Subject: Survey aircraft for our patrol crews

We patrol pipelines and power lines for their owners, and we build and mend our own field equipment. We now need an unmanned aircraft that takes off and lands vertically on a farm track, then cruises on a fixed wing. We want 60 a year.

It carries a stabilised day and thermal camera that turns all round and looks straight down. A bay inside takes 6 kg of instruments or supplies, and its floor must bear 100 N. With that payload it should fly 100 km at 22 m/s; without it, 2.1 hours. Take-off mass with payload should be 40 kg.

Ready to fly, it may be 4.7 m across, 2.3 m long and 0.9 m high. It travels in a van, so no piece may be longer than 2.2 m. Our chargers take six-cell, 22.2 V lithium packs. It works from -20 to 45 °C, in light rain and in 10 m/s of wind.

We fly over roads. The failure of any one motor or battery must still let it land under control. The crew must be able to cut the drive motors by hand at the aircraft, and the pilot by radio. Flight electronics and motor controllers must be changeable without cutting into the airframe.

Each aircraft should cost us no more than 30,000 euros to build, labour included, and tooling should stay under 60,000 euros in all. Our works has machining, sheet metal, welding, joinery, plastics forming, printing, laminating, painting and electronics assembly. Regular suppliers do castings, mouldings, extrusions, springs, rubber parts and circuit boards.

Please send a layout and tell us plainly where it falls short.

# The design

## What 40 kg asks in the air

Hover needs 40 × 9.81 = 392 N. Cruise at 22 m/s has a dynamic pressure of 296 Pa. The wing has 1.27 m², counted through the fuselage, so its lift coefficient is 392 / (296 × 1.27) = 1.04. That is high, and leaves little margin before the stall. The flight computer must start the lift rotors before that; stall tests must set the speed. If it comes too near 22 m/s, the wing must grow.

Structural cases are full rotor thrust, a 3 g pull-up, and a landing on one leg.

## Choosing the layout

| Choice | Option | Result |
|---|---|---|
| Lift | Four single rotors | One failure leaves a corner without lift |
| | Eight side by side on two booms | Two more 610 mm discs make a 1,174 mm boom about 2,400 long; the limit is 2,200 |
| | **Eight in four coaxial pairs** | The partner holds the corner, once the front motors are larger |
| Cruise | Tilting the lift rotors | 8 inch pitch advances 0.203 m a turn: about 6,500 rpm before it pulls at 22 m/s |
| | **Separate 22 × 12 inch pusher** | The same advance at 4,300 rpm |
| Wing joint | Centre section with both booms | Its 385 chord covers nearly half of the top opening |
| | **Two panels on tube joiners** | Only two tubes cross the bay |
| Shells | Carbon laminate | Lighter, but 13 shells × 60 = 780 lay-ups a year |
| | **Formed ASA sheet** | Minutes each on simple tools; about 5 kg heavier overall with plywood and aluminium inside |

The build cost decided the last choice, and mass pays for it: too much, as the check against the brief shows.

Rotor axes stand at x ±768, y ±560. The rear discs then clear the wing's trailing edge by about 45 mm. A V-tail needs only two surfaces and two servos.

## Lift, thrust and battery

Four discs of 0.292 m² carry 392 N with an induced speed of 11.7 m/s: 4.6 kW ideal, or about 7.1 kW at 65% overall. At 44.4 V that is 160 A.

Two 22.2 V packs in series give 44.4 V. Two such strings hold 4 × 22.2 × 30 = 2,664 Wh, and each has a 175 A fuse: one string alone can carry a hover at 40 kg, but not at 45. The packs weigh 10.9 kg and sit in the nose to balance the tail and pusher.

- **Lift rotors:** hover takes about 7,100 / 8 × 0.85 / 419 rad/s = 1.8 N m each on average; the motor gives 2 rated, 3.5 peak. The centre of mass lies about 58 ahead of the rotors' middle, so the front ones need 2.0, and 2.2 at 45 kg, over their rating. With its partner dead a front rotor carries 392 / 2 × 618 / 1,120 = 108 N of its 115. Two 6900 bearings bear that thrust.
- **Pusher:** cruise needs about 1 kW at the shaft; 3 N m at 7,000 rpm is 2.2 kW.
- **Ailerons:** 0.3 × 296 Pa × 0.050 m² × 0.069 m = 0.3 N m, with an assumed coefficient. The servo is rated at 1.1. Arm and horn are both 24 mm. Ruddervators need less.
- **Camera axes:** a 0.27 kg ball, 5 mm out of balance, needs 0.013 N m; each motor is rated at 0.06.

## From rotor to fuselage

The front pair's 230 N acts 522 mm ahead of its clamp: 120 N m. A 30 × 1.5 boom has a modulus of 912 mm³, so it sees 132 MPa, and about 150 net at the small hole inside the clamp. 7075-T6 yields near 500.

Milled saddles pass this to the wing spars. At the wing root, between sleeve and spar, the joiners stand alone. In a 3 g pull-up each panel lifts with 502 N, centred 815 mm outboard: 409 N m. If the 32 × 3 main joiner takes it all, that is 409,000 / 1,815 = 225 MPa, and about 260 net at its screw holes. Where the main spar ends, 900 mm out, the 20 × 2 outer spar sees more: 286 × 533 / 464 = 329 MPa, or 370 at 45 kg, if the skins take nothing; that is still below yield. The joiners slide with 0.4 mm of play, which four M4 screws per joiner take up.

The sleeves sit in two plywood longerons. Aluminium bridges tie each pair of leg mounts across the fuselage. If one leg takes all 392 N, its 16 × 2 tube sees 392 × 103 / 275 = 147 MPa at the socket. That is at rest: the blow of touching down at 0.5 m/s must still be worked out.

Under the cargo floor runs a 32 mm keel. 100 N in its middle gives 10,850 / 683 = 16 MPa, and 6 kg at 3 g gives 28; birch plywood bears about 40.

## Shapes that suit 60 a year

| Pieces | Material | Process | What it asks |
|---|---|---|---|
| Fuselage shells, hatches, lip, wing and fin skins | ASA | Formed, routed | Split where they release; 3° draft on the fuselage |
| Frames, floors, most ribs, webs | Plywood | Laser | Flat pieces with tabs |
| Wing rib D, root links, leg bridges and braces | 6061-T6 | Laser | Bare faces for glue |
| Spars, sleeves, joiners, booms, legs | 7075-T6 | Sawn tube, drilled | Constant section |
| Tail cone, fairings, tips, control surfaces, covers, pylons | PA12 | Nylon powder printing | Ways out for powder |
| Saddles, caps, motor blocks, leg mounts | 6061-T6 | Milled | Few set-ups |
| Leg sockets, lock bezels, latch nuts, tilt axle | 6061-T6 | Turned | Round forms |
| Motor mounts | 5052-H32 | Laser, folded | Plain channel |
| Wing cores | Rigid foam | Routed | Grooves open below |
| Lenses | Tinted resin | Resin printing | Thin shell |

Foam backs the 1.1 mm wing skins. Nylon ailerons shrink from 20 to -20 °C: 360 mm × 85 × 10⁻⁶ × 40 K = 1.2 mm. So the middle hinge locates each surface, and the others have 2 mm a side.

Motors, propellers, controllers, servos, camera, packs, connectors and bearings are bought.

## Leads, loops and the cut-off

Each string runs on a 4 AWG pair to a fused distribution board. A 6 AWG pair feeds each wing through a self-aligning plug at the root. Motor leads enter the boom at its flanks, on the neutral axis. A slip ring lets the camera pan endlessly.

All nine controllers lie behind one contactor. Its enable loop runs through a pull-out plug on top of the nose and a relay in the radio.

A clear hose joins the pitot tube to the airspeed sensor, and two more join it to the static ports.

## Building and mending it

Frames and floors are joined first, then bonded into the lower shell. Legs, power parts and the avionics shelf follow before the upper shell closes. Sleeves, fairings, camera, pusher and fins come next, then joiners, wings and booms. Batteries, hatches, propellers and the two pull-out plugs come last.

With two screws undone, the avionics shelf slides forward into the cargo bay. Each wing's four controllers drop out on a plate, whose edges are chamfered by 0.3 mm, or they would cut hands; the pusher's comes out of the belly. Two screws free each wing.

## Check against the brief

- **Take-off at 40 kg: missed.** The specified empty mass is 34 kg, but the pieces add up to an estimated 39, so about 45 loaded. The shells must be carbon laminate, but glass where carbon would blind the nose's GNSS receiver, with lighter frames and tubes inside: 39 − 5 = 34 kg by estimate, at the cost of 780 lay-ups a year. What the larger motors add must be saved as well, and a weighed airframe must show it.
- **6 kg payload, 100 N floor:** met with the load centred over the keel. Beside and behind it, the 4 mm floor must still be worked out, and stiffened if need be. The sleeves and leads leave only about 135 mm to load through, so bulky boxes won't go in: please tell us your largest.
- **100 km loaded at 22 m/s:** to be tested. At an estimated 1,200 W it takes 70% of the packs at 40 kg, and about 82% at 45. The lift coefficient then reaches 1.17.
- **2.1 hours empty: missed at 39 kg**, with about 1.7 hours expected. It holds at 34 kg and 965 W, also an estimate.
- **Size:** met: 4.20 × 2.02 × 0.78 m.
- **Longest piece:** met: the fuselage, 1.92 m.
- **Chargers:** met, 22.2 V packs.
- **One motor or battery lost: missed.** At 45 kg a lone front rotor needs 122 N and gives 115, and one string needs about 190 A through its 175 A fuse. Even at 40 kg only 7 N and 15 A are left, too little for control. Front lift motors and string fuses must be sized up, with the motors' own fuses, controllers and leads to match, and will add mass; hovers with one motor or string dead must then prove them.
- **Camera:** pan is endless and tilt reaches 90° down: met. Stabilising is missed when it looks straight down, where two axes can't correct both roll and pitch. The legs mask part of the view aft, and with no roll axis the horizon tilts in turns. A roll axis must be added; whether the masked view will do is yours to say.
- **Temperature, rain, wind:** to be tested. Hatches are sealed and the belly drains. At -20 °C the packs give far less, so they must be warmed before flight. Straight into 10 m/s, 100 km needs 2.3 h × 1,200 W = 2,760 Wh, more than they hold: is the range meant in still air?
- **Motor cut-off, by hand and radio:** met. On the fuselage side, by the avionics plug, it would have to be reached between the turning front discs, 670 mm behind their front edges. On top of the nose, above the pilot camera, it is only about 150 mm behind them: the crew reach it from ahead, and the hand stays about 480 mm from the nearest blade.
- **Changing electronics and controllers:** met for all that is screwed in. The bonded cargo floor would shut in the rangefinder's two screws, so a key reaches them through a 60 × 40 mm window in it. With the radios' heat sink unscrewed, the rangefinder comes out through the belly. But the compasses, the GNSS receivers, the gimbal controller and the small nose sensors are bonded on and must be prised off; they need screws or clips, not yet drawn.
- **60 a year:** not shown. The processes suit it with formed shells, but the hours per aircraft must be added up. The 780 carbon lay-ups, 15 a week, are still to be planned.
- **30,000 euros, and 60,000 for tooling:** not costed. Formed shells, laser-cut frames and printed fairings serve both; carbon shells will raise both, and must be priced before release.

Other weak spots: the pusher's tips pass 32 mm above the ground, so its controller parks it level before landing. The lower antenna clears by about 28 mm, too little for a farm track: the legs must grow, for which the height limit leaves 120 mm. The nose cap and both root fairings keep slivers of 0.3 to 0.4 mm, which must be thickened or cut away.

The model that follows doesn't yet have the lighter airframe, the larger front motors and string fuses, the camera's roll axis or the longer legs. Don't release it until all these are put right, and stall tests have set the speed at which the lift rotors start.

design.py (build123d, millimetres) builds the pieces and their assembly, and ends with product, the parts list, where each made piece names the folder of its shop programs. Its other words: bodies: what moves as one, the first standing still; joins: how the copies of a body hold; joints: a tree, each at 0 in the pose drawn; loops: pins that close a linkage; cables: drawn only; order: each copy with the way it comes from, and how far; show: about six seconds of the product at work; carries: the load of its use; yearly: how many are made in a year; spec: the ratings, loads, sizes and flows of such a product; drives: what moves each axis; tools: tool points with their payload; balances: it walks, flies, swims or balances. Part 1 of 6:

FILE: design.py
"""VTOL fixed-wing survey drone of 4.2 m span: eight lift rotors in coaxial pairs, a pusher, a V-tail and a camera ball.

The nose points to -y and the left wing to +x. The origin lies on the floor, amid the four rotor axes.
"""

import functools
import math
from bisect import bisect
from typing import NamedTuple

from build123d import *


# ---------------------------------------------------------------- sizes

BOND = 0.1  # glue line
BUTT = 0.16  # glue line between the trimmed edges of two formed halves
SEAM = 0.5  # gap between panels that come apart
PLY = 4  # frames and floors
RIB = 3  # ribs and webs
NYLON = 1.5  # wall of printed shells
TAB = 26  # width of the tabs that key floors into frames
PILOT_HOLE = 2.3  # for 2.9 tapping screws
CLEAR = {3: 3.4, 4: 4.5, 5: 5.5, 6: 6.6}  # clearance holes
PITCH = {3: 0.5, 4: 0.7, 5: 0.8, 6: 1}

# Fuselage: station y, half width, keel z, crown z
HULL = [
    (-773, 0, 340, 340),
    (-761, 22, 323, 356),
    (-735, 44, 303, 375),
    (-680, 79, 270, 405),
    (-590, 121, 226, 447),
    (-460, 159, 183, 491),
    (-300, 182, 153, 520),
    (-120, 188, 137, 533),
    (60, 182, 136, 527),
    (240, 163, 150, 501),
    (420, 132, 181, 458),
    (600, 98, 217, 411),
    (800, 68, 249, 374),
    (1070, 42, 270, 354),
]
NOSE_Y, NOSE_Z = HULL[0][0], HULL[0][2]
PARTING = 345  # the two shells meet along the widest line
FULLNESS = {1: 2.5, -1: 3}  # of the sections above and below it
DRAFT = 3
SHELL = 1.6
INSIDE = SHELL + BOND
SHELL_FRONT, SHELL_REAR, TAIL_END = -660, 700, 1068
STRIP_W, STRIP_T, STRIP_SET = 24, 1, 14  # laps the joint of the shells from inside, and stops so far short of their ends
THRUST_Z = 312  # the pusher's axis

# Hatches: x, y and corner radius of one side, seen from above
HATCH = [(88, -618, 45), (125, -460, 600), (143, -300, 900), (146, -40, 1500), (112, 255, 45)]
HATCH_SPLIT = -298
NOSE_COVER, NOSE_LEDGE = [(72, -650, 20), (60, -696, 80), (26, -740, 22)], 4  # its outline as for the hatches, and the ledge that it lies on
PRY_AT, PRY_D = (138, -336), 8  # notches by which the battery hatch is lifted
HATCH_LIP, LIP_BOND, LIP_TAPE = 14, 9, 2
LIP_INSET = INSIDE + LIP_TAPE + BOND
SEAL_T, SEAL_W, SEAL_EDGE = 3, 5, 2  # foam tape, squeezed by 30%
LIP_WAYS = [(-595, -310), (-280, 215)]  # battery and cargo openings, from y to y
LATCHES = [-304, 236]  # y of the screws on the crown
LATCH_NUT_D, LATCH_FLANGE = 6.4, (10, 5)
LOCKS = [(-582, 33), (-262, 33)]  # y, and angle above the widest line
LOCK_PIN, LOCK_SHOULDER, LOCK_SINK, LOCK_BEZEL_D, LOCK_HOLE = 6, 40, 2.5, 26, 16
BEZEL_H, BEZEL_DEPTH, BEZEL_WELL = 2.5, 8, 13
WELL_DEPTH = BEZEL_H + LOCK_SINK + 1  # the pin seats on its shoulder, and its head stays clear
LOCK_REACH = LOCK_SINK + LOCK_SHOULDER
VENT_AT, VENT_SIZE = (74, 556), (34, 7)
STATIC_PORT, STATIC_PORT_D = (-540, -7), 4
DRAIN_Y, DRAIN_D = -30, 4  # at the lowest point of the belly
ARMING_AT, AVIONICS_AT, ARMING_D, ARMING_PIN = (-700, 90), (-195, -12), 24, 14  # two pull-out plugs: on top of the nose, clear of the discs, and on the left side
DOME_Y, DOME_D, DOME_LEAD = 115, 52, 8
LATCH_WASHER = 0.8  # keeps rain out
ANTENNAS = {1: (300, 290), -1: (620, 190)}  # above and below: y, length
ANTENNA_D = 10
PITOT_Z, PITOT_D, PITOT_TIP = 273, 8, -735
PILOT_CAMERA, PILOT_CAMERA_AT, PILOT_LENS_D = (20, 20, 16), (0, -730, 320), 14
GNSS, AIR_DATA, NOSE_SHELF = (40, 40, 14), (30, 24, 12), 368
RANGEFINDER = (30, 24, 36)

# Inside the fuselage: front face of each frame, underside of each floor
BATTERY_FRAME, FRONT_FRAME, SPAR_FRAME, REAR_FRAME, TAIL_FRAME = -531, -310, 128, 293, 640
GIMBAL_DECK, BATTERY_FLOOR, CARGO_FLOOR, REAR_FLOOR = 222, 288, 196, 296
LONGERON_X, LONGERON_LOW, LONGERON_TOP, LONGERON_TAB = 136, 366, 448, 386
KEEL_DEPTH, KEEL_TAB = 32, 20  # under the cargo floor
KNEE, KNEE_X = (96, 84), 54  # braces the rear frame beside each leg
SHELF_HALF, SHELF_WAY, CLEAT, CLEAT_SCREWS = 76, 120, (90, 14, 12), (-32, 32)  # the rear floor slides out through the rear frame
BATTERY = (90, 212, 66)  # one 6S 30 Ah pack
BATTERY_PAD, BATTERY_PAD_ZS = (160, 14, 6), (302, 376.5)  # foam, squeezed to 4
BATTERY_PLUG, PLUG_Z, POLE_D, POLE_SLEEVE, POLE_LENGTH, POLE_X = (40, 20, 28), 46, 10, 15, 14, 10
CONTACTOR, CONTACTOR_AT = (46, 72, 34), (-255, 390)  # y and z on the left longeron
STRAP_W, STRAP_T, STRAPS = 25, 1.5, (-485, -372)
DAMPER, DAMPER_WAIST, DAMPER_THREAD, DAMPER_SEAT = 15, 8, 4.5, 2  # gel mounts of 2 N/mm: the tray rides at 30 Hz, the gimbal at 19
TRAY, TRAY_Y, TRAY_DAMPERS = (128, 218, 3), 416, (108, 198)
BOARD_T, BOARD_POST, BOARD_EDGE = 1.6, 6, 4
FLIGHT_BOARD, FLIGHT_BOARD_Y = (116, 70), 362
REGULATOR_BOARD, REGULATOR_BOARD_Y = (116, 96), 457
POWER_BOARD, POWER_BOARD_T, POWER_BOARD_AT, POWER_BOARD_SCREWS = (144, 96), 2.4, (0, CONTACTOR_AT[0], 303), (36, 86)
POST_D, POST_H, POST_SPIGOT, POST_X, POST_PITCH = 12, 10, 8, 62, 16  # M6 terminals in two rows
FUSE, FUSE_STRIP, FUSE_HOLES = (16, 12, 8), (41, 12, 0.8), 30  # MIDI bolt-down fuse, ISO 8820-5
LUG_PALM, LUG_NECK, LUG_BARRELS = (13, 2), 9, {2: (13.5, 18), 4: (12, 16), 6: (10, 14), 8: (8.5, 12)}  # by AWG: diameter over the sleeve, and length
POWER_BOX_RIM, POWER_BOX_TOP, POWER_BOX_PLAY, POWER_LID_SCREWS, POWER_LID_POST = 9.5, 35, 0.5, [(-45, 0), (45, 0)], 7  # the tray and hood round it
BRACKET_SCREWS, BRACKET_FOOT, BRACKET_RAIL = [(-52, 279), (52, 279)], 250, 4  # x and z on the front frame, z of its rails' feet, their thickness
RADIO, RADIO_X, RADIO_Y, NETWORK_Y = (42, 70, 18), 22, 400, 580  # radio and modem, side by side on a sink in the belly, and Ethernet switch
RADIO_SINK, RADIO_SINK_SCREWS, RADIO_FINS, RADIO_SINK_GAP = (92, 96, 2), (66, 84), (8, 11, 1.2, 10), 1.3  # its fins shed 14 W, 10 K above the airstream and 30 K above still air
CONTROLLER, CONTROLLER_HOLES = (38, 66, 15), 48  # speed controllers
MOTOR_PLUG, MOTOR_PLUG_Y, MOTOR_NOSE = (14, 18, 8), -23, (12, 8)  # on top of each controller; diameter and length of its nose
SIGNAL_PLUG, SIGNAL_NOSE = (8, 12, 7), (5, 6)  # at each servo and wing tip
PLUG_ARM, PLUG_CATCH, PLUG_PLAY = (2, 0.8), 0.5, 0.1  # width and thickness of these plugs' latch
FUSE_BLOCK = (56, 66, 16)
PUSHER_CONTROLLER, PUSHER_CONTROLLER_Y = (50, 76, 16), 540  # let into the belly
SINK, SINK_SCREWS, SINK_FINS, SINK_LAP = (70, 90, 2), (61, 64), (9, 1.5, 12), 7  # its fins shed 30 W into the airstream, 20 K above it
SINK_FRAMES = (10, 13)  # depths of the frames that stiffen the belly round the controller's and the radios' sink


class Panel(NamedTuple):
    """A wing or fin in its own frame: x along the span, y aft, z up."""

    rows: list  # x, leading edge y, chord, z of the base line: at the root, at the skin's end, then through the tip
    thickness: float  # of the chord
    flat: bool  # flat underside, or symmetric
    hinge: float  # of the chord
    cut_out: float  # x where the control surface begins
    horn: float  # x of the linkage
    knuckles: tuple
    spars: list  # y, z, diameter, wall, from x, to x
    ribs: list  # x, and the y and length of each opening


SKIN = 1.1
NOSE_RISE, TRAILING_EDGE = 0.042, 2.8
WING_ROOT, WING_DIHEDRAL, WING_LE, WING_Z = 240, 0.7, -127, 388
WING_PLAN = [(WING_ROOT, WING_LE, 385), (1875, WING_LE, 232), (1920, -122, 223), (1965, -106, 203), (2005, -78, 172), (2040, -38, 130), (2070, 12, 78), (2090, 55, 35), (2100, 76, 14)]
MAIN_SPAR = (-20, 418, 35, 1.3, WING_ROOT + 1, 900)
OUTER_SPAR = (-55, 424, 20, 2, 735, 1895)
REAR_SPAR = (95, 409, 20, 0.8, WING_ROOT + 1, 900)
WING = Panel(
    rows=[(x, y, chord, WING_Z + (x - WING_ROOT) * math.tan(math.radians(WING_DIHEDRAL))) for x, y, chord in WING_PLAN],
    thickness=0.14,
    flat=True,
    hinge=0.74,
    cut_out=1144,
    horn=1380,
    knuckles=(1175, 1485, 1845),
    spars=[MAIN_SPAR, OUTER_SPAR, REAR_SPAR],
    ribs=[
        (241, [(-78, 52), (148, 50)]),
        (735, [(-92, 26), (40, 66), (134, 30)]),
        (897, [(-92, 26), (58, 34)]),
        (1140, [(-92, 26), (5, 76)]),
    ],
)
RIB_NAMES = "ACDE"
RIB_GROMMET_AT = (22, 415)  # y and z in the aluminium rib
# Foam cores, from the root outward: from x, to x, and the flutes that lighten them: y and radius at the inner and at the outer end
CORES = [
    (335, 735, [(-99, 13, -99, 13), (-62, 20, -62, 20), (129, 20, 126, 17), (172, 19, 161, 14)]),
    (791, 897, [(-89, 20, -89, 20), (20, 18, 20, 18), (61.5, 19.5, 61.5, 19.5), (128, 19, 126, 17)]),
    (900, 1130, [(-89, 20, -89, 20), (-21, 20, -21, 20), (23, 20, 23, 20), (67, 20, 65, 18), (111, 20, 103, 16)]),
    (1143, 1860, [(-89, 20, -89, 20), (-21, 20, -24, 17), (23, 20, 8, 11)]),
]
CORE_GAP, CORE_TAIL, CORE_CAP = 1, 0.94, 3  # to the ribs; share of the chord; foam that is left over a flute
CORE_BAY, CORE_SERVO, CORE_CHANNEL, CORE_CROSSING = 20, 26, (36, 62, 33), (1020, 1, 110, 30, 27)  # depths of the pockets; y, width and depth; x, y, length, width and depth
ROOT_SCREWS, ROOT_SCREW_Y, LINER_END = (268, 288, 323), -80, -52  # they keep the upper skin from peeling at the root
SKIN_SCREW, SKIN_BLOCK = (1135, -72), (10, 10, 11)  # it ties the upper skin to rib E, by a block on the rib
AILERON_SPLIT = 1510
MAIN_JOINER, REAR_JOINER = (32, 3, 1180), (18, 2.5, 760)  # diameter, wall, length
# Four screws draw each joiner hard against the wall of its sleeve and of both spars, which takes up the play of the sliding fit: 2 kN each, against 290 N in a hover
WING_LOCKS, JOINER_SEAT = (215, 275), 3  # x of these screws, and their seats off the tubes
ROOT_LINK_T, ROOT_LINK_WINDOW = 8, (52, 19)
TIP_LOCK, TIP_SEAT = 1885, 4  # x of the screw that holds a wing tip, and its seat below the spar
COMPASS, COMPASS_AT = (26, 22, 8), (1877, -30, 5.5)  # in each wing tip, 1.1 m from the nearest motor and its leads: x, y and height over the underside
WING_PLUG_AT, WING_PLUG, PLUG_FLANGE, CABLE_WAY = (40, 412), (70, 30, 26), (76, 36, 1), 25
WING_SOCKET_DEPTH, WING_NOSE = 40, (58, 18, 18)  # 18 engaged, and 21 behind that for the barrels of the 6 AWG leads
FAIRING_FLARE, FAIRING_END = (140, 84, 42, 38), 115  # growth of the root section ahead, astern, below and above; x where it ends inside the fuselage
FAIRING_WALL, FAIRING_TURN = 1.8, 42  # it lies across the printer's diagonal
LAMP_AT, LAMP_TURN, LAMP_WINDOW = (2000, -76), 41, (54, 36)
BAY_AT, BAY, BAY_PITCH, BAY_PLATE, BAY_LAP = (551, 39), (334, 86), (107, 76), 1.2, (16, 14)
BAY_SCREWS = [(k * BAY_PITCH[0] / 2, side * BAY_PITCH[1] / 2) for k in (-3, -1, 1, 3) for side in (-1, 1)]
FUSE_BLOCK_X, CONTROLLER_X, CONTROLLER_PITCH = -75, -25, 42  # from the middle of the bay; both its ends are left free for the leads' loops

FIN_ANGLE, FIN_Z, FIN_INCIDENCE, FIN_PIVOT = 40.5, 275, -1.5, 1030
FIN_SPAR, FIN_PEG = (832, 0, 14, 2, 30, 345), (905, 0, 8, 1.5, 60, 168)
FIN = Panel(
    rows=[(125, 742, 286, 0), (545, 852, 203, 0), (575, 880, 177, 0), (605, 922, 137, 0), (630, 968, 92, 0), (646, 1010, 50, 0), (652, 1040, 18, 0)],
    thickness=0.11,
    flat=False,
    hinge=0.7,
    cut_out=169,
    horn=290,
    knuckles=(200, 350, 515),
    spars=[FIN_SPAR, FIN_PEG],
    ribs=[(126, [(788, 40)]), (165, [(792, 36), (868, 34)]), (342, [(890, 56)])],
)
FIN_LOCK, FIN_CABLE_Y, FIN_PLUG_D, FIN_SOCKET_D = 108, 868, 12, 14
FIN_NOSE, FIN_NOSE_CHORD = (169, 530), 0.045  # from x, to x, and share of the chord

# Hinges and linkages
HINGE_WIRE, KNUCKLE, KNUCKLE_PLAY, WEB_SET, SKIN_SET, END_GAP = 3, 4, 0.3, 16, 8, 3
KNUCKLE_FLOAT, KNUCKLE_BLOCK = 2, 18  # the middle knuckle alone locates a surface; nylon moves 1.2 at the others between 20 and -20 C
WIRE_SET = 0.8  # the wing's wire stands so far into the gap at the inner rib
WIRE_WAYS = (10, 4)  # the fin's wire is drawn out through its first two ribs
LINK, HORN = 90, 24  # hinge to servo axis; radius of arm and horn
ROD_END_H, BALL_W, BALL_D = 21, 6, 8  # M3 ball link
SERVO, SERVO_AXIS, SERVO_EARS, SERVO_HOLES = (20, 40.4, 36.7), 10.1, 54.5, (10, 49.5)  # standard 40 x 20 servo
SERVO_SEAT, SERVO_UP, SERVO_EAR_T = -19.6, 10, 2.5  # underside of its ears from the link's plane; case above that
PUSHROD, SERVO_SOCKET_Z = 65, -19
SERVO_MID = SERVO[1] / 2 - SERVO_AXIS
COVER, COVER_SHIFT, COVER_SCREWS = (82, 64), -19, (71, 46)
COVER_LAP = (14, 12)

# Booms and lift drives
BOOM_X, BOOM_Z, BOOM_D, BOOM_WALL, ROTOR_Y = 768, 378, 30, 1.5, 560
BLOCK, BLOCK_L, BLOCK_H, CLAMP_GAP, CLAMP_X, BLOCK_SCREW_Y = 44, 50, 19, 0.3, 18.3, 15
BOOM_HALF = ROTOR_Y + BLOCK_L / 2 + 2
MOUNT_T, MOUNT_TOP, MOUNT_PLAY, MOUNT_SCREW_Y, MOUNT_SCREW_Z = 2, 24, 0.1, 7, 9
LAND_TOP, LAND, LAND_GAP, LAND_CHAMFER = MOUNT_TOP - MOUNT_T, 6, 14, 1.5  # the mount seats on a land at each end of the block
MOUNT_W = BLOCK + 2 * MOUNT_PLAY
BLOCK_LEAD_Y, BLOCK_PIN_Y, LEAD_HOLE = 18, -14, 10
SADDLE_W, SADDLE_L, SADDLE_SCREW_Y = 43, 36, 12
SADDLE_PLAY, SADDLE_LEAD_IN, GLUE_HOLE = 0.3, 0.6, 3  # the epoxy is injected once the spars are in
CAP_H, CAP_EAR, CAP_CORNER, CAP_SEAT = 18, 8, 9, 7
BOOM_WAYS, BOOM_WAY_D, PYLON_WAY = (18, 57), 12, 49  # one motor's leads enter each flank here, on the neutral axis
PYLON_PEG = 3  # M3; the tips of the pylon's screws stand in the boom and clock it
PYLON = [(-117, 17.5, 17.5, 17), (-85, 22.5, 19.5, 15.5), (-45, 26.5, 20.5, 14), (120, 26.5, 20.5, 14), (170, 22.5, 19.5, 15.5), (211, 18, 18, 17.5)]  # y, half width, depth, corner radius
PYLON_END = 272


class Motor(NamedTuple):
    d: float
    height: float  # base to propeller seat
    stator: float
    stack: float
    slots: int
    hub: float  # height of the hub above the bell
    seat: float  # its diameter


LIFT_MOTOR, PUSHER_MOTOR = Motor(76, 36, 68, 15, 24, 3, 32), Motor(63, 84, 53, 45, 12, 15, 35)
MOTOR_CIRCLE, MOTOR_SHAFT, MOTOR_FOOT, BEARING_D, BEARING_W = 32, 10, 5, 22, 6  # 4 x M4; bearings 6900
PROP_CIRCLE, PROP_HUB_D, PROP_HUB, PROP_PLATE = 23, 34, 8, 2  # 4 x M3
# Blades: radius, chord, angle, thickness
LIFT_BLADE = [(15.5, 13, 0, 6), (32, 24, 8, 6), (58, 42, 25, 6), (90, 54, 20, 5.5), (135, 52, 14, 4.5), (190, 42, 10, 3.5), (245, 31, 8, 2.6), (285, 21, 7, 2), (305, 9, 6, 1.2)]  # 24 x 8 inch
PUSHER_BLADE = [(14, 22, 0, 14), (42, 31, 24, 13), (75, 43, 33, 10), (120, 49, 23, 8), (170, 46, 16, 6), (220, 37, 13, 4.5), (260, 26, 11, 3.2), (280, 12, 10, 2)]  # 22 x 12 inch
PUSHER_HUB_D, PUSHER_HUB, PUSHER_WASHER, PUSHER_POSE = 42, 20, 4, -2
PUSHER_BOLTS, PUSHER_THREAD, PUSHER_PILOT = (16, 20), 14, 12  # 4 x M4 on an oblong, so that the blades fit only as the controller parks them
FIREWALL_Y, FIREWALL_T, SPACER, CROSS_T, CROSS_CIRCLE = 1020, 8, 15, 3, 74

# Legs, measured along the leg from the floor. It lands at 0.5 m/s; in a crash from twice that the leg bends before its mount gives
FOOT_X, LEG_SPLAY, LEG_D, LEG_WALL, FOOT_D, FOOT_PAD = 295, 39, 16, 2, 34, 2
LEG_FROM, SOCKET_FROM, SOCKET_DEPTH, SOCKET_TO, SOCKET_D = 14, 163, 50, 346, 28
LEG_MOUNT, LEG_MOUNT_FROM, LEG_SET, LEG_BOLTS, LEG_PIN = (36, 37, 52), 299, 18, (310, 334), 190
LEG_EAR, LEG_EAR_X, LEG_EAR_BOLT, LEG_EAR_FILLET = (72, 8, 33), 28, 322, 10.5
BRIDGE_T, BRIDGE = 3, [(54, 227), (68, 214), (92, 214), (134, 250), (126, 276), (104, 286)]  # x and z of one side
LEG_Y = (FRONT_FRAME - BRIDGE_T - LEG_SET, REAR_FRAME + PLY + BRIDGE_T + LEG_SET)
# A truss from the back of each mount to the next frame takes a landing's drift, 315 N at the foot, as 520 N in that frame's plane
LEG_BACK = LEG_MOUNT[1] - LEG_SET
BRACE_L, BRACE_T, BRACE_BAR, BRACE_ROOT = LEG_Y[0] - LEG_BACK - BATTERY_FRAME - PLY, 8, 4, 14
BRACE_TIP, BRACE_TAB, BRACE_NODES = (40, 18), 12, (64, 108, 144, 173)  # middle and depth of its tip; where its diagonals meet the chords
BRACE_FRAME, BRACE_ARCH = LEG_Y[1] + LEG_BACK + BRACE_L, (124, 270, 290)  # width of the arch, z of its underside and top

# Camera gimbal, measured from the ball's centre
GIMBAL_Y, GIMBAL_Z, YOKE_R, BALL_R, BALL_HALF, YOKE_GAP = -462, 125, 53, 50, 30, 0.6
NECK_D, NECK_TOP, BELLY_HOLE = 74, 58, 80
GIMBAL_MOTOR_D, GIMBAL_MOTOR_H, GIMBAL_MOTOR_CIRCLE, SLIP_RING_D = 35, 16, 22, 12.4
GIMBAL_DAMPERS, GIMBAL_PLATE_T, GIMBAL_CIRCLE = 84, DAMPER_SEAT, 56
GIMBAL_TOP = GIMBAL_DECK + PLY + DAMPER - GIMBAL_Z
WINDOW_D, WINDOW_T, BALL_WALL, BALL_LID = 34, 2, 2, -24
CAMERA, CAMERA_SCREWS, CAMERA_RECESS = (33, 56, 36), (-20, 20), (4, 10)
GIMBAL_CONTROLLER = (20, 26, 6)
LID_SCREW_R, LID_SCREW_ANGLES = 35, (0, 110, 250)  # about the tilt axis
IDLER, AXLE_SEAT, AXLE_HEAD, AXLE_BORE, AXLE_HOLLOW, CHANNEL_X = (8, 16, 5), 19, (14, 3.5), 5, 12, 33.5  # bearing 688
IDLER_SEAT, AXLE_FIT = IDLER[1] + 0.04, IDLER[0] + 0.1  # the bearing is bonded in; the axle's bore in the yoke is drilled to size
AXLE_LOCK, AXLE_LOCK_SEAT, AXLE_PULLER = (7, 3.2), 10.5, 4  # cross hole and seat of its lock screw; depth of the M3 that draws it out
AXLE_PLAY = 0.03  # the axle slides into the inner ring by hand, greased: this bearing floats, and the tilt motor's bearings locate the ball
AXLE_D, AXLE_LENGTH, AXLE_PORT = IDLER[0] - AXLE_PLAY, AXLE_SEAT + IDLER[2], (AXLE_SEAT + BALL_HALF - CHANNEL_X, 4)

CENTRED_UP = (Align.CENTER, Align.CENTER, Align.MIN)
CENTRED_DOWN = (Align.CENTER, Align.CENTER, Align.MAX)


# ---------------------------------------------------------------- outer forms


def rod(start, way, d, length):
    return Solid.make_cylinder(d / 2, length, Plane(start, z_dir=way))


def grid(across, along):
    return [(i * across / 2, j * along / 2) for i in (-1, 1) for j in (-1, 1)]


def circle(d, count=4, first=45):
    return [(d / 2 * math.cos(a), d / 2 * math.sin(a)) for a in (math.radians(first + 360 * k / count) for k in range(count))]


def twin(place):
    """The same place on the right side, for a piece that is symmetric about its own YZ plane or mirrored in it."""
    p = Plane(place)
    return Plane((-p.origin.X, p.origin.Y, p.origin.Z), x_dir=(p.x_dir.X, -p.x_dir.Y, -p.x_dir.Z), z_dir=(-p.z_dir.X, p.z_dir.Y, p.z_dir.Z)).location


def both(*places):
    """Places on the left side, then the same on the right."""
    return [*places, *map(twin, places)]


def both_flat(place, thickness):
    """The places of a flat piece, which is turned over for the right side."""
    return [place, twin(place * Pos(0, 0, thickness)) * Rot(0, 180, 0)]


def mirrored(left):
    with BuildPart() as right:
        mirror(left, about=Plane.YZ)
    return right.part


@functools.cache
def batten(stations, values):
    """The slopes of a thin lath that is bent through the given points."""
    steps = [b - a for a, b in zip(stations, stations[1:])]
    rates = [(b - a) / h for a, b, h in zip(values, values[1:], steps)]
    slopes = [*rates, rates[-1]]
    for _ in range(40):
        for i in range(1, len(steps)):
            slopes[i] = (steps[i] * (3 * rates[i - 1] - slopes[i - 1]) + steps[i - 1] * (3 * rates[i] - slopes[i + 1])) / (2 * (steps[i - 1] + steps[i]))
    return slopes


def faired(stations, values, at):
    """The value at a station, on a smooth curve through the given ones."""
    slopes, i = batten(stations, values), min(max(bisect(stations, at) - 1, 0), len(stations) - 2)
    h = stations[i + 1] - stations[i]
    t = (at - stations[i]) / h
    return (1 - t) ** 2 * ((1 + 2 * t) * values[i] + t * h * slopes[i]) + t * t * ((3 - 2 * t) * values[i + 1] + (t - 1) * h * slopes[i + 1])


@functools.cache
def hull_row(y):
    """Half width, keel, crown and widest line at a station."""
    stations, *columns = zip(*[(math.sqrt(row[0] - NOSE_Y), *row[1:]) for row in HULL])
    sizes = [faired(stations, column, math.sqrt(y - NOSE_Y)) for column in columns]
    nose, tail = max((SHELL_FRONT - 40 - y) / (SHELL_FRONT - 40 - NOSE_Y), 0), max((y - SHELL_REAR - 40) / (HULL[-1][0] - SHELL_REAR - 40), 0)
    return (*sizes, PARTING + (NOSE_Z - PARTING) * nose**2 + (THRUST_Z - PARTING) * tail**2 * (3 - 2 * tail))


def hull_point(y, angle, side):
    """A point of the outer skin; the angle runs from the left side over the crown (side 1) or the keel (side -1)."""
    half, keel, crown, mid = hull_row(y)
    c, s, n = math.cos(math.radians(angle)), math.sin(math.radians(angle)), FULLNESS[side]
    r = (abs(c) ** n + abs(s) ** n) ** (-1 / n)
    rise = (crown - mid if side > 0 else mid - keel) * r * s
    return Vector((half - rise * math.tan(math.radians(DRAFT))) * r * c, y, mid + side * rise)


def hull_side(y, z):
    """Half width above the widest line."""
    half, _, crown, mid = hull_row(y)
    return (half - (z - mid) * math.tan(math.radians(DRAFT))) * (1 - ((z - mid) / (crown - mid)) ** FULLNESS[1]) ** (1 / FULLNESS[1])


def hull_normal(y, angle, side):
    along, across = hull_point(y + 0.2, angle, side) - hull_point(y - 0.2, angle, side), hull_point(y, angle + 0.2, side) - hull_point(y, angle - 0.2, side)
    return along.cross(across).normalized() * side


def on_hull(y, angle):
    """A place on the outer skin with z pointing outward; negative angles lie below the widest line."""
    side = 1 if angle > 0 else -1
    normal = hull_normal(y, abs(angle), side)
    return Plane(hull_point(y, abs(angle), side), x_dir=Vector(0, 1, 0).cross(normal), z_dir=normal).location


def hull_curve(y, side, inset=0):
    """Half of the outline at a station, set in square to the skin."""
    points = []
    for k in range(17):
        angle, source, half = 180 * k / 16, y, side if 0 < k < 16 else 1
        for _ in range(3 if inset else 0):
            source = y + inset * hull_normal(source, angle, half).Y
        point = hull_point(source, angle, half) - (hull_normal(source, angle, half) * inset if inset else Vector())
        points.append(Vector(point.X, y, point.Z if 0 < k < 16 else hull_row(y)[3]))
    return Edge.make_spline(points, parameters=list(range(17)))


def hull_stations(front, rear):
    first, last = math.sqrt(front - NOSE_Y), math.sqrt(rear - NOSE_Y)
    count = max(round((last - first) / 1.1), min(round((rear - front) / 6), 20), 3)
    return [round(NOSE_Y + (first + (last - first) * k / count) ** 2, 6) for k in range(count + 1)]


def hull_outline(y, inset=0):
    return Wire([hull_curve(y, 1, inset), hull_curve(y, -1, inset)])


@functools.cache
def hull(front, rear, inset=0):
    """The fuselage as a solid between two stations."""
    return Solid.make_loft([hull_outline(y, inset) for y in hull_stations(front, rear)])


@functools.cache
def hull_shell(side, inset=0, wall=SHELL):
    """The upper or lower half of the fuselage as a thin wall."""
    wires = []
    for y in hull_stations(SHELL_FRONT, SHELL_REAR):
        outer, inner = hull_curve(y, side, inset), hull_curve(y, side, inset + wall)
        wires.append(Wire([outer, Edge.make_line(outer @ 1, inner @ 1), inner, Edge.make_line(inner @ 0, outer @ 0)]))
    return Solid.make_loft(wires)


def hatch_plan(grow=0, front=None, rear=None, outline=HATCH):
    """Both hatches or a cover seen from above, or the part of them between two stations."""
    corners = outline + [(-x, y, r) for x, y, r in reversed(outline)]
    with BuildSketch() as plan:
        Polygon(*[corner[:2] for corner in corners], align=None)
        for x, y, radius in corners:
            fillet(plan.vertices().sort_by_distance((x, y, 0))[0], radius)
        if grow:
            offset(amount=grow)
        if front is not None:
            with Locations((0, (front + rear) / 2)):
                Rectangle(400, rear - front, mode=Mode.INTERSECT)
    return plan.sketch


def above_parting(plan):
    return Solid.extrude(Pos(0, 0, PARTING + 10) * plan.face(), (0, 0, 200))


def foil_heights(chord, thickness, flat, s):
    """Underside and top of the section at the fraction s of the chord."""
    depth = 10 * thickness * chord * (0.2969 * math.sqrt(s) - 0.126 * s - 0.3516 * s**2 + 0.2843 * s**3 - 0.1036 * s**4) + TRAILING_EDGE * s  # NACA four-digit thickness
    low = NOSE_RISE * chord * max(1 - math.sqrt(s / 0.3), 0) ** 2.5 if flat else -depth / 2
    return low, low + depth


def foil(chord, thickness, flat, inset=0, stop=None):
    """A wing section with its nose at x = 0: set in by a wall, and cut off at the fraction stop of the chord."""

    def point(u):
        return Vector(u * u * chord, foil_heights(chord, thickness, flat, u * u)[u > 0])

    def inner(u):
        way = (point(u + 1e-4) - point(u - 1e-4)).normalized()
        return point(u) + Vector(way.Y, -way.X) * inset

    end = math.sqrt(stop or 1 - TRAILING_EDGE / 2 / chord)
    start = math.sqrt(0.3) if flat else end
    steps = [-start * k / 10 for k in range(10, 0, -1)] + [end * k / 14 for k in range(15)]
    points = [inner(u) for u in steps]
    points[-1] = Vector(end * end * chord, points[-1].Y)
    low = Vector(points[-1].X, inset if flat else -points[-1].Y)
    points[0] = Vector(points[0].X, inset) if flat else low
    edges = [Edge.make_spline(points, parameters=[u + 1 for u in steps])]
    edges.append(Edge.make_line(points[-1], low) if stop else Edge.make_three_point_arc(points[-1], (chord - inset, (low.Y + points[-1].Y) / 2), low))
    return Wire([*edges, Edge.make_line(low, points[0])] if flat else edges)


def station(x, y=0, z=0):
    """The plane of a rib: its x runs aft and its y up."""
    return Plane((x, y, z), x_dir=(0, 1, 0), z_dir=(1, 0, 0))


def panel_row(panel, x):
    """Leading edge, chord and base line at x."""
    root, end = panel.rows[:2]
    return [a + (b - a) * (x - root[0]) / (end[0] - root[0]) for a, b in zip(root[1:], end[1:])]


def panel_heights(panel, x, y):
    edge, chord, base = panel_row(panel, x)
    return [base + z for z in foil_heights(chord, panel.thickness, panel.flat, (y - edge) / chord)]


def panel_body(panel, inner, outer, inset=0, stop=None):
    rows = [(x, *panel_row(panel, x)) for x in (inner, outer)]
    return Solid.make_loft([station(x, y, z) * foil(chord, panel.thickness, panel.flat, inset, stop) for x, y, chord, z in rows], ruled=True)


def hinge_point(panel, x):
    edge, chord, _ = panel_row(panel, x)
    y = edge + panel.hinge * chord
    return Vector(x, y, sum(panel_heights(panel, x, y)) / 2)


def hinge_place(panel, x):
    """A place on the hinge line: z runs outward along it, y aft, x out of the underside."""
    way = (hinge_point(panel, x + 100) - hinge_point(panel, x)).normalized()
    return Plane(hinge_point(panel, x), x_dir=Vector(0, 1, 0).cross(way), z_dir=way).location


def skin_place(panel):
    """The plane on which the upper and the lower skin meet, with its origin at the root's leading edge."""
    (x0, y0, c0, z0), (x1, y1, c1, z1) = panel.rows[:2]
    nose = Vector(x0, y0, z0 + NOSE_RISE * c0 * panel.flat)
    root, end = (Vector(x, y + c, z + TRAILING_EDGE / 2 * panel.flat) - nose for x, y, c, z in panel.rows[:2])
    return Plane(nose, x_dir=root.cross(end.cross(root)), z_dir=end.cross(root)).location


def on_underside(panel, point, turn=0):
    """A place on the lower skin, square to the skins' joint."""
    joint = Plane(skin_place(panel))
    return Plane((point[0], point[1], panel_heights(panel, point[0], point[1])[0]), x_dir=joint.x_dir, z_dir=joint.z_dir).location * Rot(0, 0, turn)


def cover_place(panel):
    """The middle of the servo's cover."""
    hinge = hinge_place(panel, panel.horn)
    way = Plane(hinge).z_dir
    return on_underside(panel, tuple((hinge * Pos(0, SERVO_MID - LINK, COVER_SHIFT)).position), math.degrees(math.atan2(way.Y, way.X)))


def skin_seat(panel, x, y, side):
    """A screw's seat on the upper (side 1) or lower skin, with z pointing out of the wing."""
    at, along, aft = (Vector(x + dx, y + dy, panel_heights(panel, x + dx, y + dy)[side > 0]) for dx, dy in ((0, 0), (1, 0), (0, 1)))
    return Plane(at, x_dir=along - at, z_dir=(along - at).cross(aft - at) * side).location


def cover_screws(panel):
    return [skin_seat(panel, at.X, at.Y, -1) for at in ((cover_place(panel) * Pos(x, y)).position for x, y in grid(*COVER_SCREWS))]


def joiner_seat(x, spar):
    """The seat of a screw that locks a joiner: above the main spar, below the rear one."""
    side = 1 if spar is MAIN_SPAR else -1
    return Location((x, spar[0], spar[1] + side * (spar[2] / 2 + JOINER_SEAT)), (90 - 90 * side, 0, 0))


def skin_openings(panel, side):
    """What is routed out of the upper (side 1) or lower skin, as faces in the skin's own plane."""
    back, end = skin_place(panel).inverse(), panel.rows[1][0] + 20

    def flat(place):
        seen = Plane(back * place)
        return Location((seen.origin.X, seen.origin.Y), math.degrees(math.atan2(seen.x_dir.Y, seen.x_dir.X)))

    inner, outer = ((back * hinge_place(panel, x) * Pos(0, -SKIN_SET)).position for x in (panel.cut_out, end))
    with BuildSketch() as openings:
        start = (back * hinge_place(panel, panel.cut_out)).position.X
        Polygon((start, inner.Y), (outer.X, outer.Y), (outer.X, outer.Y + 120), (start, inner.Y + 120), align=None)
        fillet(openings.vertices(), 3)
        if side < 0:
            with Locations(flat(cover_place(panel))):
                RectangleRounded(COVER[0] + SEAM, COVER[1] + SEAM, 6)
        if side < 0 and panel is WING:
            with Locations(flat(on_underside(WING, BAY_AT))):
                RectangleRounded(BAY[0] + 2 * SEAM, BAY[1] + 2 * SEAM, 6)
            with Locations(flat(on_underside(WING, (BOOM_X, (MAIN_SPAR[0] + REAR_SPAR[0]) / 2)))):
                RectangleRounded(PYLON_WAY, REAR_SPAR[0] - MAIN_SPAR[0] + SADDLE_L + 10, 4)
        if panel is WING:
            with Locations(flat(Pos(joiner_seat(WING_LOCKS[1], MAIN_SPAR if side > 0 else REAR_SPAR).position))):
                Circle(5)
    return openings.sketch


# ---------------------------------------------------------------- places

LOCK_PLACES = [place for lock in LOCKS for place in both(on_hull(*lock))]  # battery hatch, cargo hatch
LATCH_PLACES = [on_hull(y, 90) for y in LATCHES]
ANTENNA_PLACES = {side: Location(hull_point(y, 90, side) + Vector(0, 0, 2 * side), (0, 90 - 90 * side, 0)) for side, (y, _) in ANTENNAS.items()}
RANGEFINDER_PLACE = Pos(0, REAR_FRAME + PLY + RANGEFINDER[1] / 2, hull_row(REAR_FRAME)[1] + 12)
SINK_PLACE, RADIO_SINK_PLACE = on_hull(PUSHER_CONTROLLER_Y, -90), on_hull(RADIO_Y, -90)
ARMING_PLACE, AVIONICS_PLACE = on_hull(*ARMING_AT), on_hull(*AVIONICS_AT)
LEG_PLACES = [place for y in LEG_Y for place in both(Location((FOOT_X, y, 0), (0, -LEG_SPLAY, 0)))]
FIN_PLACE = Location((0, FIN_PIVOT, FIN_Z), (0, -FIN_ANGLE, 0)) * Rot(-FIN_INCIDENCE, 0, 0) * Pos(0, -FIN_PIVOT, 0)
PANELS = [(WING, Location()), (FIN, FIN_PLACE)]
GIMBAL_PLACE = Pos(0, GIMBAL_Y, GIMBAL_Z)
BAY_PLACE = Location((*BAY_AT, panel_row(WING, BAY_AT[0])[2]), (0, -WING_DIHEDRAL, 0))
CORE_PLACE = Location((WING_ROOT, 0, WING_Z + SKIN + BOND), (0, -WING_DIHEDRAL, 0))
LAMP_PLACE = Location((*LAMP_AT, panel_row(WING, LAMP_AT[0])[2]), (0, 0, LAMP_TURN))
COMPASS_PLACE = Pos(*COMPASS_AT[:2], panel_row(WING, COMPASS_AT[0])[2] + COMPASS_AT[2])
TRAY_PLACE = Pos(0, TRAY_Y, REAR_FLOOR + PLY + DAMPER)
ROTORS = [(x, y) for x in (BOOM_X, -BOOM_X) for y in (-ROTOR_Y, ROTOR_Y)]  # left front, left rear, right front, right rear
BLOCK_PLACES = [Location((x, y, BOOM_Z), (0, 0, 0 if y < 0 else 180)) * Rot(0, flip, 0) for x, y in ROTORS for flip in (0, 180)]  # upper, lower
PUSHER_PLACE = Location((0, FIREWALL_Y + SPACER + CROSS_T, THRUST_Z), (-90, 0, 0))


# ---------------------------------------------------------------- fuselage


def shell_cuts(side):
    """What is routed out of the upper or lower shell, seen from above."""
    with BuildSketch() as cuts:
        if side > 0:
            add(hatch_plan())
            add(hatch_plan(outline=NOSE_COVER))
            with Locations(VENT_AT, (-VENT_AT[0], VENT_AT[1])):
                SlotOverall(*VENT_SIZE)
            with Locations(PRY_AT, (-PRY_AT[0], PRY_AT[1])):
                Circle(PRY_D / 2)
        else:
            with Locations((0, GIMBAL_Y)):
                Circle(BELLY_HOLE / 2)
            with Locations((0, RANGEFINDER_PLACE.position.Y)):
                Circle(RANGEFINDER[1] / 2)
            with Locations((0, PUSHER_CONTROLLER_Y - SEAM)):
                RectangleRounded(SINK[0] + 2 * SEAM, SINK[1] + SEAM, 5)
            with Locations((0, RADIO_Y - SEAM)):
                RectangleRounded(RADIO_SINK[0] + 2 * RADIO_SINK_GAP, RADIO_SINK[1] + 2 * RADIO_SINK_GAP, 3.5)
        with Locations((0, ANTENNAS[side][0])):
            Circle(ANTENNA_D / 2 + 3)
    return cuts.sketch


def shell_holes(side):
    """The holes that are drilled in a jig: the place outside the wall, with z pointing outward, and the diameter."""
    if side > 0:
        ways = [(*MAIN_SPAR[:2], MAIN_SPAR[2] + SEAM), (*REAR_SPAR[:2], REAR_SPAR[2] + SEAM), (*WING_PLUG_AT, CABLE_WAY)]
        return [(place, d) for y, z, d in ways for place in both(Location((190, y, z), (0, 90, 0)))] + [(place * Pos(0, 0, 5), LOCK_HOLE + 0.5) for place in LOCK_PLACES]
    legs = [(place * Location((0, 0, 245), (180, 0, 0)), SOCKET_D + 1) for place in LEG_PLACES]
    ports = [*((place, STATIC_PORT_D) for place in both(on_hull(*STATIC_PORT))), (AVIONICS_PLACE, ARMING_D + 0.5), (on_hull(DRAIN_Y, -90), DRAIN_D)]
    return legs + [(place * Pos(0, 0, 5), d) for place, d in ports]


def make_shell(side):
    with BuildPart() as shell:
        add(hull_shell(side))
        with Locations((0, SHELL_FRONT + BOND, PARTING + BUTT / 2 * side)):
            Box(400, 1400, 220, align=(Align.CENTER, Align.MIN, Align.MIN if side > 0 else Align.MAX), mode=Mode.INTERSECT)
        with BuildSketch(Plane.XY.offset(PARTING + 10 * side)):
            add(shell_cuts(side))
        extrude(amount=220, dir=(0, 0, side), mode=Mode.SUBTRACT)
        add([place * rod((0, 0, 0), (0, 0, -1), d, 45) for place, d in shell_holes(side)], mode=Mode.SUBTRACT)
    return shell.part


def make_upper_shell():
    return make_shell(1)


def make_lower_shell():
    return make_shell(-1)


@functools.cache
def make_left_joining_strip():
    """Bonded in the lower shell first; the upper shell is lined up by it and bonded on it"""
    sections = []
    for y in hull_stations(SHELL_FRONT, SHELL_REAR):
        upper, lower = ([curve.position_at(k * STRIP_W / 4 / curve.length) for k in range(3)] for curve in (hull_curve(y, side, INSIDE) for side in (1, -1)))
        outer = [*lower[:0:-1], *upper]
        inner = [p - Vector(STRIP_T, 0, 0) for p in reversed(outer)]
        arcs = [Edge.make_spline(points[k : k + 3]) for points in (outer, inner) for k in (0, 2)]
        sections.append(Wire([*arcs[:2], Edge.make_line(outer[-1], inner[0]), *arcs[2:], Edge.make_line(inner[-1], outer[0])]))
    with BuildPart() as strip:
        add(Solid.make_loft(sections))
        with Locations((0, SHELL_FRONT + STRIP_SET, PARTING)):
            Box(200, SHELL_REAR - SHELL_FRONT - 2 * STRIP_SET, 2 * STRIP_W, align=(Align.MIN, Align.MIN, Align.CENTER), mode=Mode.INTERSECT)
    return strip.part


def make_right_joining_strip():
    return mirrored(make_left_joining_strip())


def make_belly_frame(place, flange, screws, opening, depth):
    """Bonded in the belly; a heat sink is screwed to it from outside"""
    with BuildPart() as frame:
        with BuildSketch(Plane(place)):
            RectangleRounded(flange[0] + 2 * SINK_LAP, flange[1] + 2 * SINK_LAP, 8)
        extrude(amount=-depth)
        add(hull(SHELL_FRONT, SHELL_REAR, INSIDE), mode=Mode.INTERSECT)
        with BuildSketch(Plane(place).offset(-flange[2])):
            RectangleRounded(*flange[:2], 5)
        extrude(amount=-7)
        with Locations(place):
            Box(flange[0] + 2 * SEAM, flange[1] + 2 * SEAM, 2 * flange[2], mode=Mode.SUBTRACT)
            Box(opening[0] + 1, opening[1] + 1, 30, mode=Mode.SUBTRACT)
            with Locations(*grid(*screws)):
                Cylinder(PILOT_HOLE / 2, 30, mode=Mode.SUBTRACT)
    return frame.part


def make_sink_frame():
    return make_belly_frame(SINK_PLACE, SINK, SINK_SCREWS, PUSHER_CONTROLLER, SINK_FRAMES[0])


def make_radio_frame():
    return make_belly_frame(RADIO_SINK_PLACE, RADIO_SINK, RADIO_SINK_SCREWS, (2 * RADIO_X + RADIO[0], RADIO[1]), SINK_FRAMES[1])


RADIO_SINK_HOLES = [*grid(*RADIO_SINK_SCREWS), *grid(2 * RADIO_X, CONTROLLER_HOLES)]


def radio_sink_section():
    count, pitch, thickness, height = RADIO_FINS
    with BuildSketch() as section:
        Rectangle(RADIO_SINK[0], RADIO_SINK[2], align=(Align.CENTER, Align.MAX))
        with GridLocations(pitch, 0, count, 1):
            Rectangle(thickness, height, align=(Align.CENTER, Align.MIN))
    return section.sketch


def make_radio_sink():
    """Lies in the belly with its fins outside; radio and modem are bedded on its back in heat paste"""
    with BuildPart() as sink:
        with BuildSketch(Plane.XZ):
            add(radio_sink_section())
        extrude(amount=RADIO_SINK[1] / 2, both=True)
        with Locations(*RADIO_SINK_HOLES):
            Hole(CLEAR[3] / 2)
    return sink.part


def battery_hatch_plan():
    return hatch_plan(-SEAM, SHELL_FRONT, HATCH_SPLIT - SEAM)


def cargo_hatch_plan():
    return hatch_plan(-SEAM, HATCH_SPLIT + SEAM, SHELL_REAR)


def make_battery_hatch():
    with BuildPart() as hatch:
        add(hull_shell(1))
        add(above_parting(battery_hatch_plan()), mode=Mode.INTERSECT)
        with Locations(LATCH_PLACES[0]):
            Cylinder(CLEAR[4] / 2, 10, mode=Mode.SUBTRACT)
    return hatch.part


def make_cargo_hatch():
    with BuildPart() as hatch:
        add(hull_shell(1))
        add(above_parting(cargo_hatch_plan()), mode=Mode.INTERSECT)
        with Locations(LATCH_PLACES[1]):
            Cylinder(CLEAR[4] / 2, 10, mode=Mode.SUBTRACT)
        with Locations(on_hull(DOME_Y, 90)):
            Cylinder(DOME_LEAD / 2, 10, mode=Mode.SUBTRACT)  # for the antenna's lead
    return hatch.part


def lip_openings(corner=8):
    with BuildSketch() as openings:
        for front, rear in LIP_WAYS:
            add(offset(hatch_plan(-HATCH_LIP - corner, front + corner, rear - corner), corner, mode=Mode.PRIVATE))
    return openings.sketch


def lip_holes():
    return [(place, LATCH_NUT_D + BOND) for place in LATCH_PLACES] + [(place, LOCK_HOLE + 0.5) for place in LOCK_PLACES]

def make_hatch_lip():
    """Bonded under the rim of the opening, sunk by its tape; it carries the seal on which both hatches lie"""
    with BuildPart() as lip:
        add(hull_shell(1, LIP_INSET))
        add(above_parting(hatch_plan(LIP_BOND)), mode=Mode.INTERSECT)
        with BuildSketch(Plane.XY.offset(PARTING)):
            add(lip_openings())
        extrude(amount=220, mode=Mode.SUBTRACT)
        add([place * rod((0, 0, 5), (0, 0, -1), d, 20) for place, d in lip_holes()], mode=Mode.SUBTRACT)
    return lip.part


def make_lip_tape():
    with BuildPart() as tape:
        add(hull_shell(1, INSIDE, LIP_TAPE))
        add(above_parting(hatch_plan(LIP_BOND - SEAM)), mode=Mode.INTERSECT)
        add(above_parting(hatch_plan(SEAM)), mode=Mode.SUBTRACT)
        add([place * rod((0, 0, 5), (0, 0, -1), d, 20) for place, d in lip_holes()[len(LATCHES) :]], mode=Mode.SUBTRACT)
    return tape.part


def make_hatch_seal():
    """Runs under the edges of both hatches, and twice as wide under their joint"""
    with BuildPart() as seal:
        add(hull_shell(1, LIP_INSET - BOND - SEAL_T, SEAL_T))
        add(above_parting(hatch_plan(-SEAL_EDGE)), mode=Mode.INTERSECT)
        for front, rear in ((SHELL_FRONT, HATCH_SPLIT - SEAL_W), (HATCH_SPLIT + SEAL_W, SHELL_REAR)):
            add(above_parting(hatch_plan(-SEAL_EDGE - SEAL_W, front, rear)), mode=Mode.SUBTRACT)
        with Locations(LATCH_PLACES[0]):
            Cylinder(LATCH_NUT_D / 2 + BOND, 10, mode=Mode.SUBTRACT)
    return seal.part


LATCH_NECK = LIP_INSET + SHELL + BOND - INSIDE


def make_latch_nut():
    """A flanged nut, bonded in the lip from below; its neck is the hatch's stop"""
    with BuildPart() as nut:
        Cylinder(LATCH_NUT_D / 2, LATCH_NECK + 1, align=CENTRED_DOWN)
        with Locations((0, 0, -LATCH_NECK)):
            Cylinder(LATCH_FLANGE[0] / 2, LATCH_FLANGE[1], align=CENTRED_DOWN)
        Hole(2)  # M4
    return nut.part


def make_lock_bezel():
    with BuildPart() as bezel:
        with BuildSketch(Plane.XZ):
            r = LOCK_BEZEL_D / 2
            Polygon((0, -BEZEL_DEPTH), (LOCK_HOLE / 2, -BEZEL_DEPTH), (LOCK_HOLE / 2, 0), (r, 0), (r, BEZEL_H - 1.5), (r - 1.5, BEZEL_H), (0, BEZEL_H), align=None)
        revolve(axis=Axis.Z)
        with Locations((0, 0, BEZEL_H)):
            CounterBoreHole(LOCK_PIN / 2 + 0.1, BEZEL_WELL / 2, WELL_DEPTH)
    return bezel.part


def make_keeper(lock, half):
    """An arch under a hatch, whose two legs take the lock pins"""
    seat = on_hull(*lock) * Pos(0, 0, -LOCK_REACH)
    foot = (seat * Pos(0, 0, -6)).position
    front, rear = foot.Y - 5, foot.Y + 5
    with BuildPart() as keeper:
        add(hull(front, rear, INSIDE))
        with Locations((0, foot.Y, foot.Z - 6)):
            Box(2 * half, 20, 200, align=CENTRED_UP, mode=Mode.INTERSECT)
        with BuildSketch(Plane.XZ.offset(-foot.Y)):
            with Locations((0, foot.Z - 6)):
                Ellipse(foot.X - 9, hull_row(foot.Y)[2] - foot.Z - 8)
        extrude(amount=10, both=True, mode=Mode.SUBTRACT)
        with Locations(*both(seat)):
            Cylinder(7, 13, align=CENTRED_DOWN)
            Cylinder(7.5, 14, align=CENTRED_UP, mode=Mode.SUBTRACT)
            Cylinder(3, 10, align=CENTRED_DOWN, mode=Mode.SUBTRACT)
    return keeper.part


def make_battery_keeper():
    return make_keeper(LOCKS[0], 80)


def make_cargo_keeper():
    return make_keeper(LOCKS[1], 124)


NOSE_SCREWS = [Location((x, SHELL_FRONT + 3, PARTING + z), (-90, 0, 0)) for x, z in grid(110, 70)]


def make_nose_cap():
    with BuildPart() as cap:
        add(hull(NOSE_Y + 0.3, SHELL_FRONT))
        add(hull(NOSE_Y + 14, SHELL_FRONT - 3, NYLON), mode=Mode.SUBTRACT)
        with BuildSketch(Plane.XZ.offset(-SHELL_FRONT)):
            with Locations((0, PARTING - 5)):
                Ellipse(44, 58)
        extrude(amount=4, mode=Mode.SUBTRACT)
        with BuildPart(mode=Mode.PRIVATE) as bosses:  # for the screws, the pitot tube and the pilot camera
            with Locations(*NOSE_SCREWS):
                with Locations((0, 0, -4)):
                    Cylinder(4, 10, align=CENTRED_DOWN)
            add(rod((0, SHELL_FRONT - 1, PITOT_Z), (0, -1, 0), PITOT_D + 5, 45))
            add(rod(PILOT_CAMERA_AT, (0, -1, 0), PILOT_LENS_D + 4, 36))
            add(hull(NOSE_Y + 6, SHELL_FRONT, NYLON / 2), mode=Mode.INTERSECT)
        add(bosses.part)
        with BuildPart(mode=Mode.PRIVATE) as ledge:
            add(hull(NOSE_Y + 6, SHELL_FRONT - 1, NYLON / 2))
            add(hull(NOSE_Y + 18, SHELL_FRONT, INSIDE + NYLON), mode=Mode.SUBTRACT)
            add(above_parting(hatch_plan(NOSE_LEDGE / 2, outline=NOSE_COVER)), mode=Mode.INTERSECT)
            add(above_parting(hatch_plan(-NOSE_LEDGE, outline=NOSE_COVER)), mode=Mode.SUBTRACT)
        add(ledge.part)
        add(above_parting(hatch_plan(outline=NOSE_COVER)) - hull(NOSE_Y + 14, SHELL_FRONT + 1, INSIDE), mode=Mode.SUBTRACT)
        with Locations(*NOSE_SCREWS):
            Cylinder(PILOT_HOLE / 2, 12, align=CENTRED_DOWN, mode=Mode.SUBTRACT)
        add(rod((0, SHELL_FRONT + 1, PITOT_Z), (0, -1, 0), PITOT_D + 2 * BOND, 80), mode=Mode.SUBTRACT)
        add(rod(PILOT_CAMERA_AT, (0, -1, 0), PILOT_LENS_D + 2 * BOND, 45), mode=Mode.SUBTRACT)
    return cap.part


def make_nose_cover():
    """Bonded flush in the top of the nose cap; its rear edge lies on the nose frame."""
    with BuildPart() as cover:
        add(hull(NOSE_Y + 16, SHELL_FRONT + 14))
        add(hull(NOSE_Y + 14, SHELL_FRONT + 16, SHELL), mode=Mode.SUBTRACT)
        add(above_parting(hatch_plan(-SEAM, outline=NOSE_COVER)), mode=Mode.INTERSECT)
        with Locations(ARMING_PLACE):
            Cylinder(ARMING_D / 2 + 0.25, 10, mode=Mode.SUBTRACT)  # for the arming socket
    return cover.part


def make_nose_frame():
    """Bonded in the front of the shells; it carries the nose cap, the air data sensor and a GNSS receiver"""
    with BuildPart() as frame:
        add(hull(SHELL_FRONT, SHELL_FRONT + 12, INSIDE))
        add(hull(SHELL_FRONT + 3, SHELL_FRONT + 13, INSIDE + 2), mode=Mode.SUBTRACT)
        with Locations((0, SHELL_FRONT + 1, NOSE_SHELF)):
            Box(46, 48, 3, align=(Align.CENTER, Align.MIN, Align.MAX))
        with BuildPart(mode=Mode.PRIVATE) as ribs:
            with BuildSketch(Plane.XZ.offset(-SHELL_FRONT - 1)):
                with Locations((0, PARTING - 3)):
                    with GridLocations(80, 0, 2, 1):
                        Rectangle(4, 200)
                    with GridLocations(0, 49, 1, 2):
                        Rectangle(200, 3)
            extrude(amount=-10.5)
            add(hull(SHELL_FRONT - 1, SHELL_FRONT + 13, INSIDE + 1), mode=Mode.INTERSECT)
        add(ribs.part)
        with BuildSketch(Plane.XZ.offset(-SHELL_FRONT)):
            with Locations((0, PARTING - 6)):
                RectangleRounded(70, 36, 10)
            with Locations((0, PITOT_Z)):
                Circle(4)
        extrude(amount=-4, mode=Mode.SUBTRACT)
        with Locations(*NOSE_SCREWS):
            Cylinder(CLEAR[3] / 2, 4, align=CENTRED_DOWN, mode=Mode.SUBTRACT)
    return frame.part


def make_tail_cone():
    """With the stubs and sockets of both fins and the firewall."""
    root = FIN.rows[0][0] - SEAM
    with BuildPart() as cone:
        add(hull(SHELL_REAR + BOND, TAIL_END))
        add(hull(SHELL_REAR - 10, SHELL_REAR + 2, INSIDE))  # spigot
        stub, room = FIN_PLACE * panel_body(FIN, 45, root), FIN_PLACE * panel_body(FIN, 40, root - 3, NYLON, 0.85)
        add([stub, stub.mirror(Plane.YZ)])
        add(hull(SHELL_REAR - 11, SHELL_REAR + 16, INSIDE + 2), mode=Mode.SUBTRACT)
        add(hull(SHELL_REAR + 15, FIREWALL_Y - FIREWALL_T, NYLON), mode=Mode.SUBTRACT)
        add(hull(FIREWALL_Y, TAIL_END + 1, NYLON), mode=Mode.SUBTRACT)
        add([room, room.mirror(Plane.YZ)], mode=Mode.SUBTRACT)
        for y, _, d, _, start, _ in FIN.spars:  # sockets
            add([place * rod((0, 0, -3), (0, 0, 1), d + 5, root + 2) for place in both(FIN_PLACE * Location((0, y, 0), (0, 90, 0)))])
            add([place * rod((0, 0, start), (0, 0, 1), d + 0.4, root) for place in both(FIN_PLACE * Location((0, y, 0), (0, 90, 0)))], mode=Mode.SUBTRACT)
        with Locations(*both(FIN_PLACE * Pos(FIN_LOCK, FIN_SPAR[0], FIN_SPAR[2] / 2 + 1))):
            Cylinder(5.5, 8.4, align=CENTRED_UP)
            with Locations((0, 0, 5)):
                Cylinder(3.5, 10, align=CENTRED_UP, mode=Mode.SUBTRACT)
            Cylinder(CLEAR[3] / 2, 12, mode=Mode.SUBTRACT)
        with Locations(*both(FIN_PLACE * Location((root, FIN_CABLE_Y, 0), (0, 90, 0)))):
            Cylinder(FIN_SOCKET_D / 2 + BOND, 10, mode=Mode.SUBTRACT)
        with Locations(Location((0, FIREWALL_Y, THRUST_Z), (-90, 0, 0))):
            Cylinder(25, 2 * FIREWALL_T + 2, mode=Mode.SUBTRACT)  # cooling air and leads
            with Locations(*circle(CROSS_CIRCLE)):
                Cylinder(2.5, FIREWALL_T + 1, align=CENTRED_DOWN, mode=Mode.SUBTRACT)
    return cone.part


FAIRING_PLACE = Location((0, 0, WING_Z), (FAIRING_TURN, 0, 0))


def fairing_body(wall=0):
    """The wing's root section, flaring into the side of the fuselage along a cubic curve."""
    (_, edge, chord, base), face, wires = WING.rows[0], WING_ROOT - SEAM - 2.5 * wall, []
    for t in (k / 16 for k in range(17)):
        shares = ((1 - t) ** 3, 3 * t * (1 - t), t**3)  # of the wing's root, the fuselage's side and the inner end
        ahead, astern, below, above = (flare * t**3 * (3.2 - 2.2 * t) for flare in FAIRING_FLARE)
        length, depth, points = chord + ahead + astern, WING.thickness * chord + below + above, []
        for k in range(-14, 15):
            s = (k / 14) ** 2 * (0.92 if wall else 1)
            y = edge - ahead + s * length + 1.5 * wall * (1 - s)
            z = base - below + foil_heights(length, depth / length, True, s)[k > 0] - wall * math.tanh(k / 2)
            points.append(Vector(shares[0] * face + shares[1] * (hull_side(y, z) + 6 - wall) + shares[2] * (FAIRING_END - wall), y, z))
        wires.append(Wire([Edge.make_spline(points, parameters=list(range(29))), Edge.make_line(points[-1], points[0])]))
    return Solid.make_loft(wires)
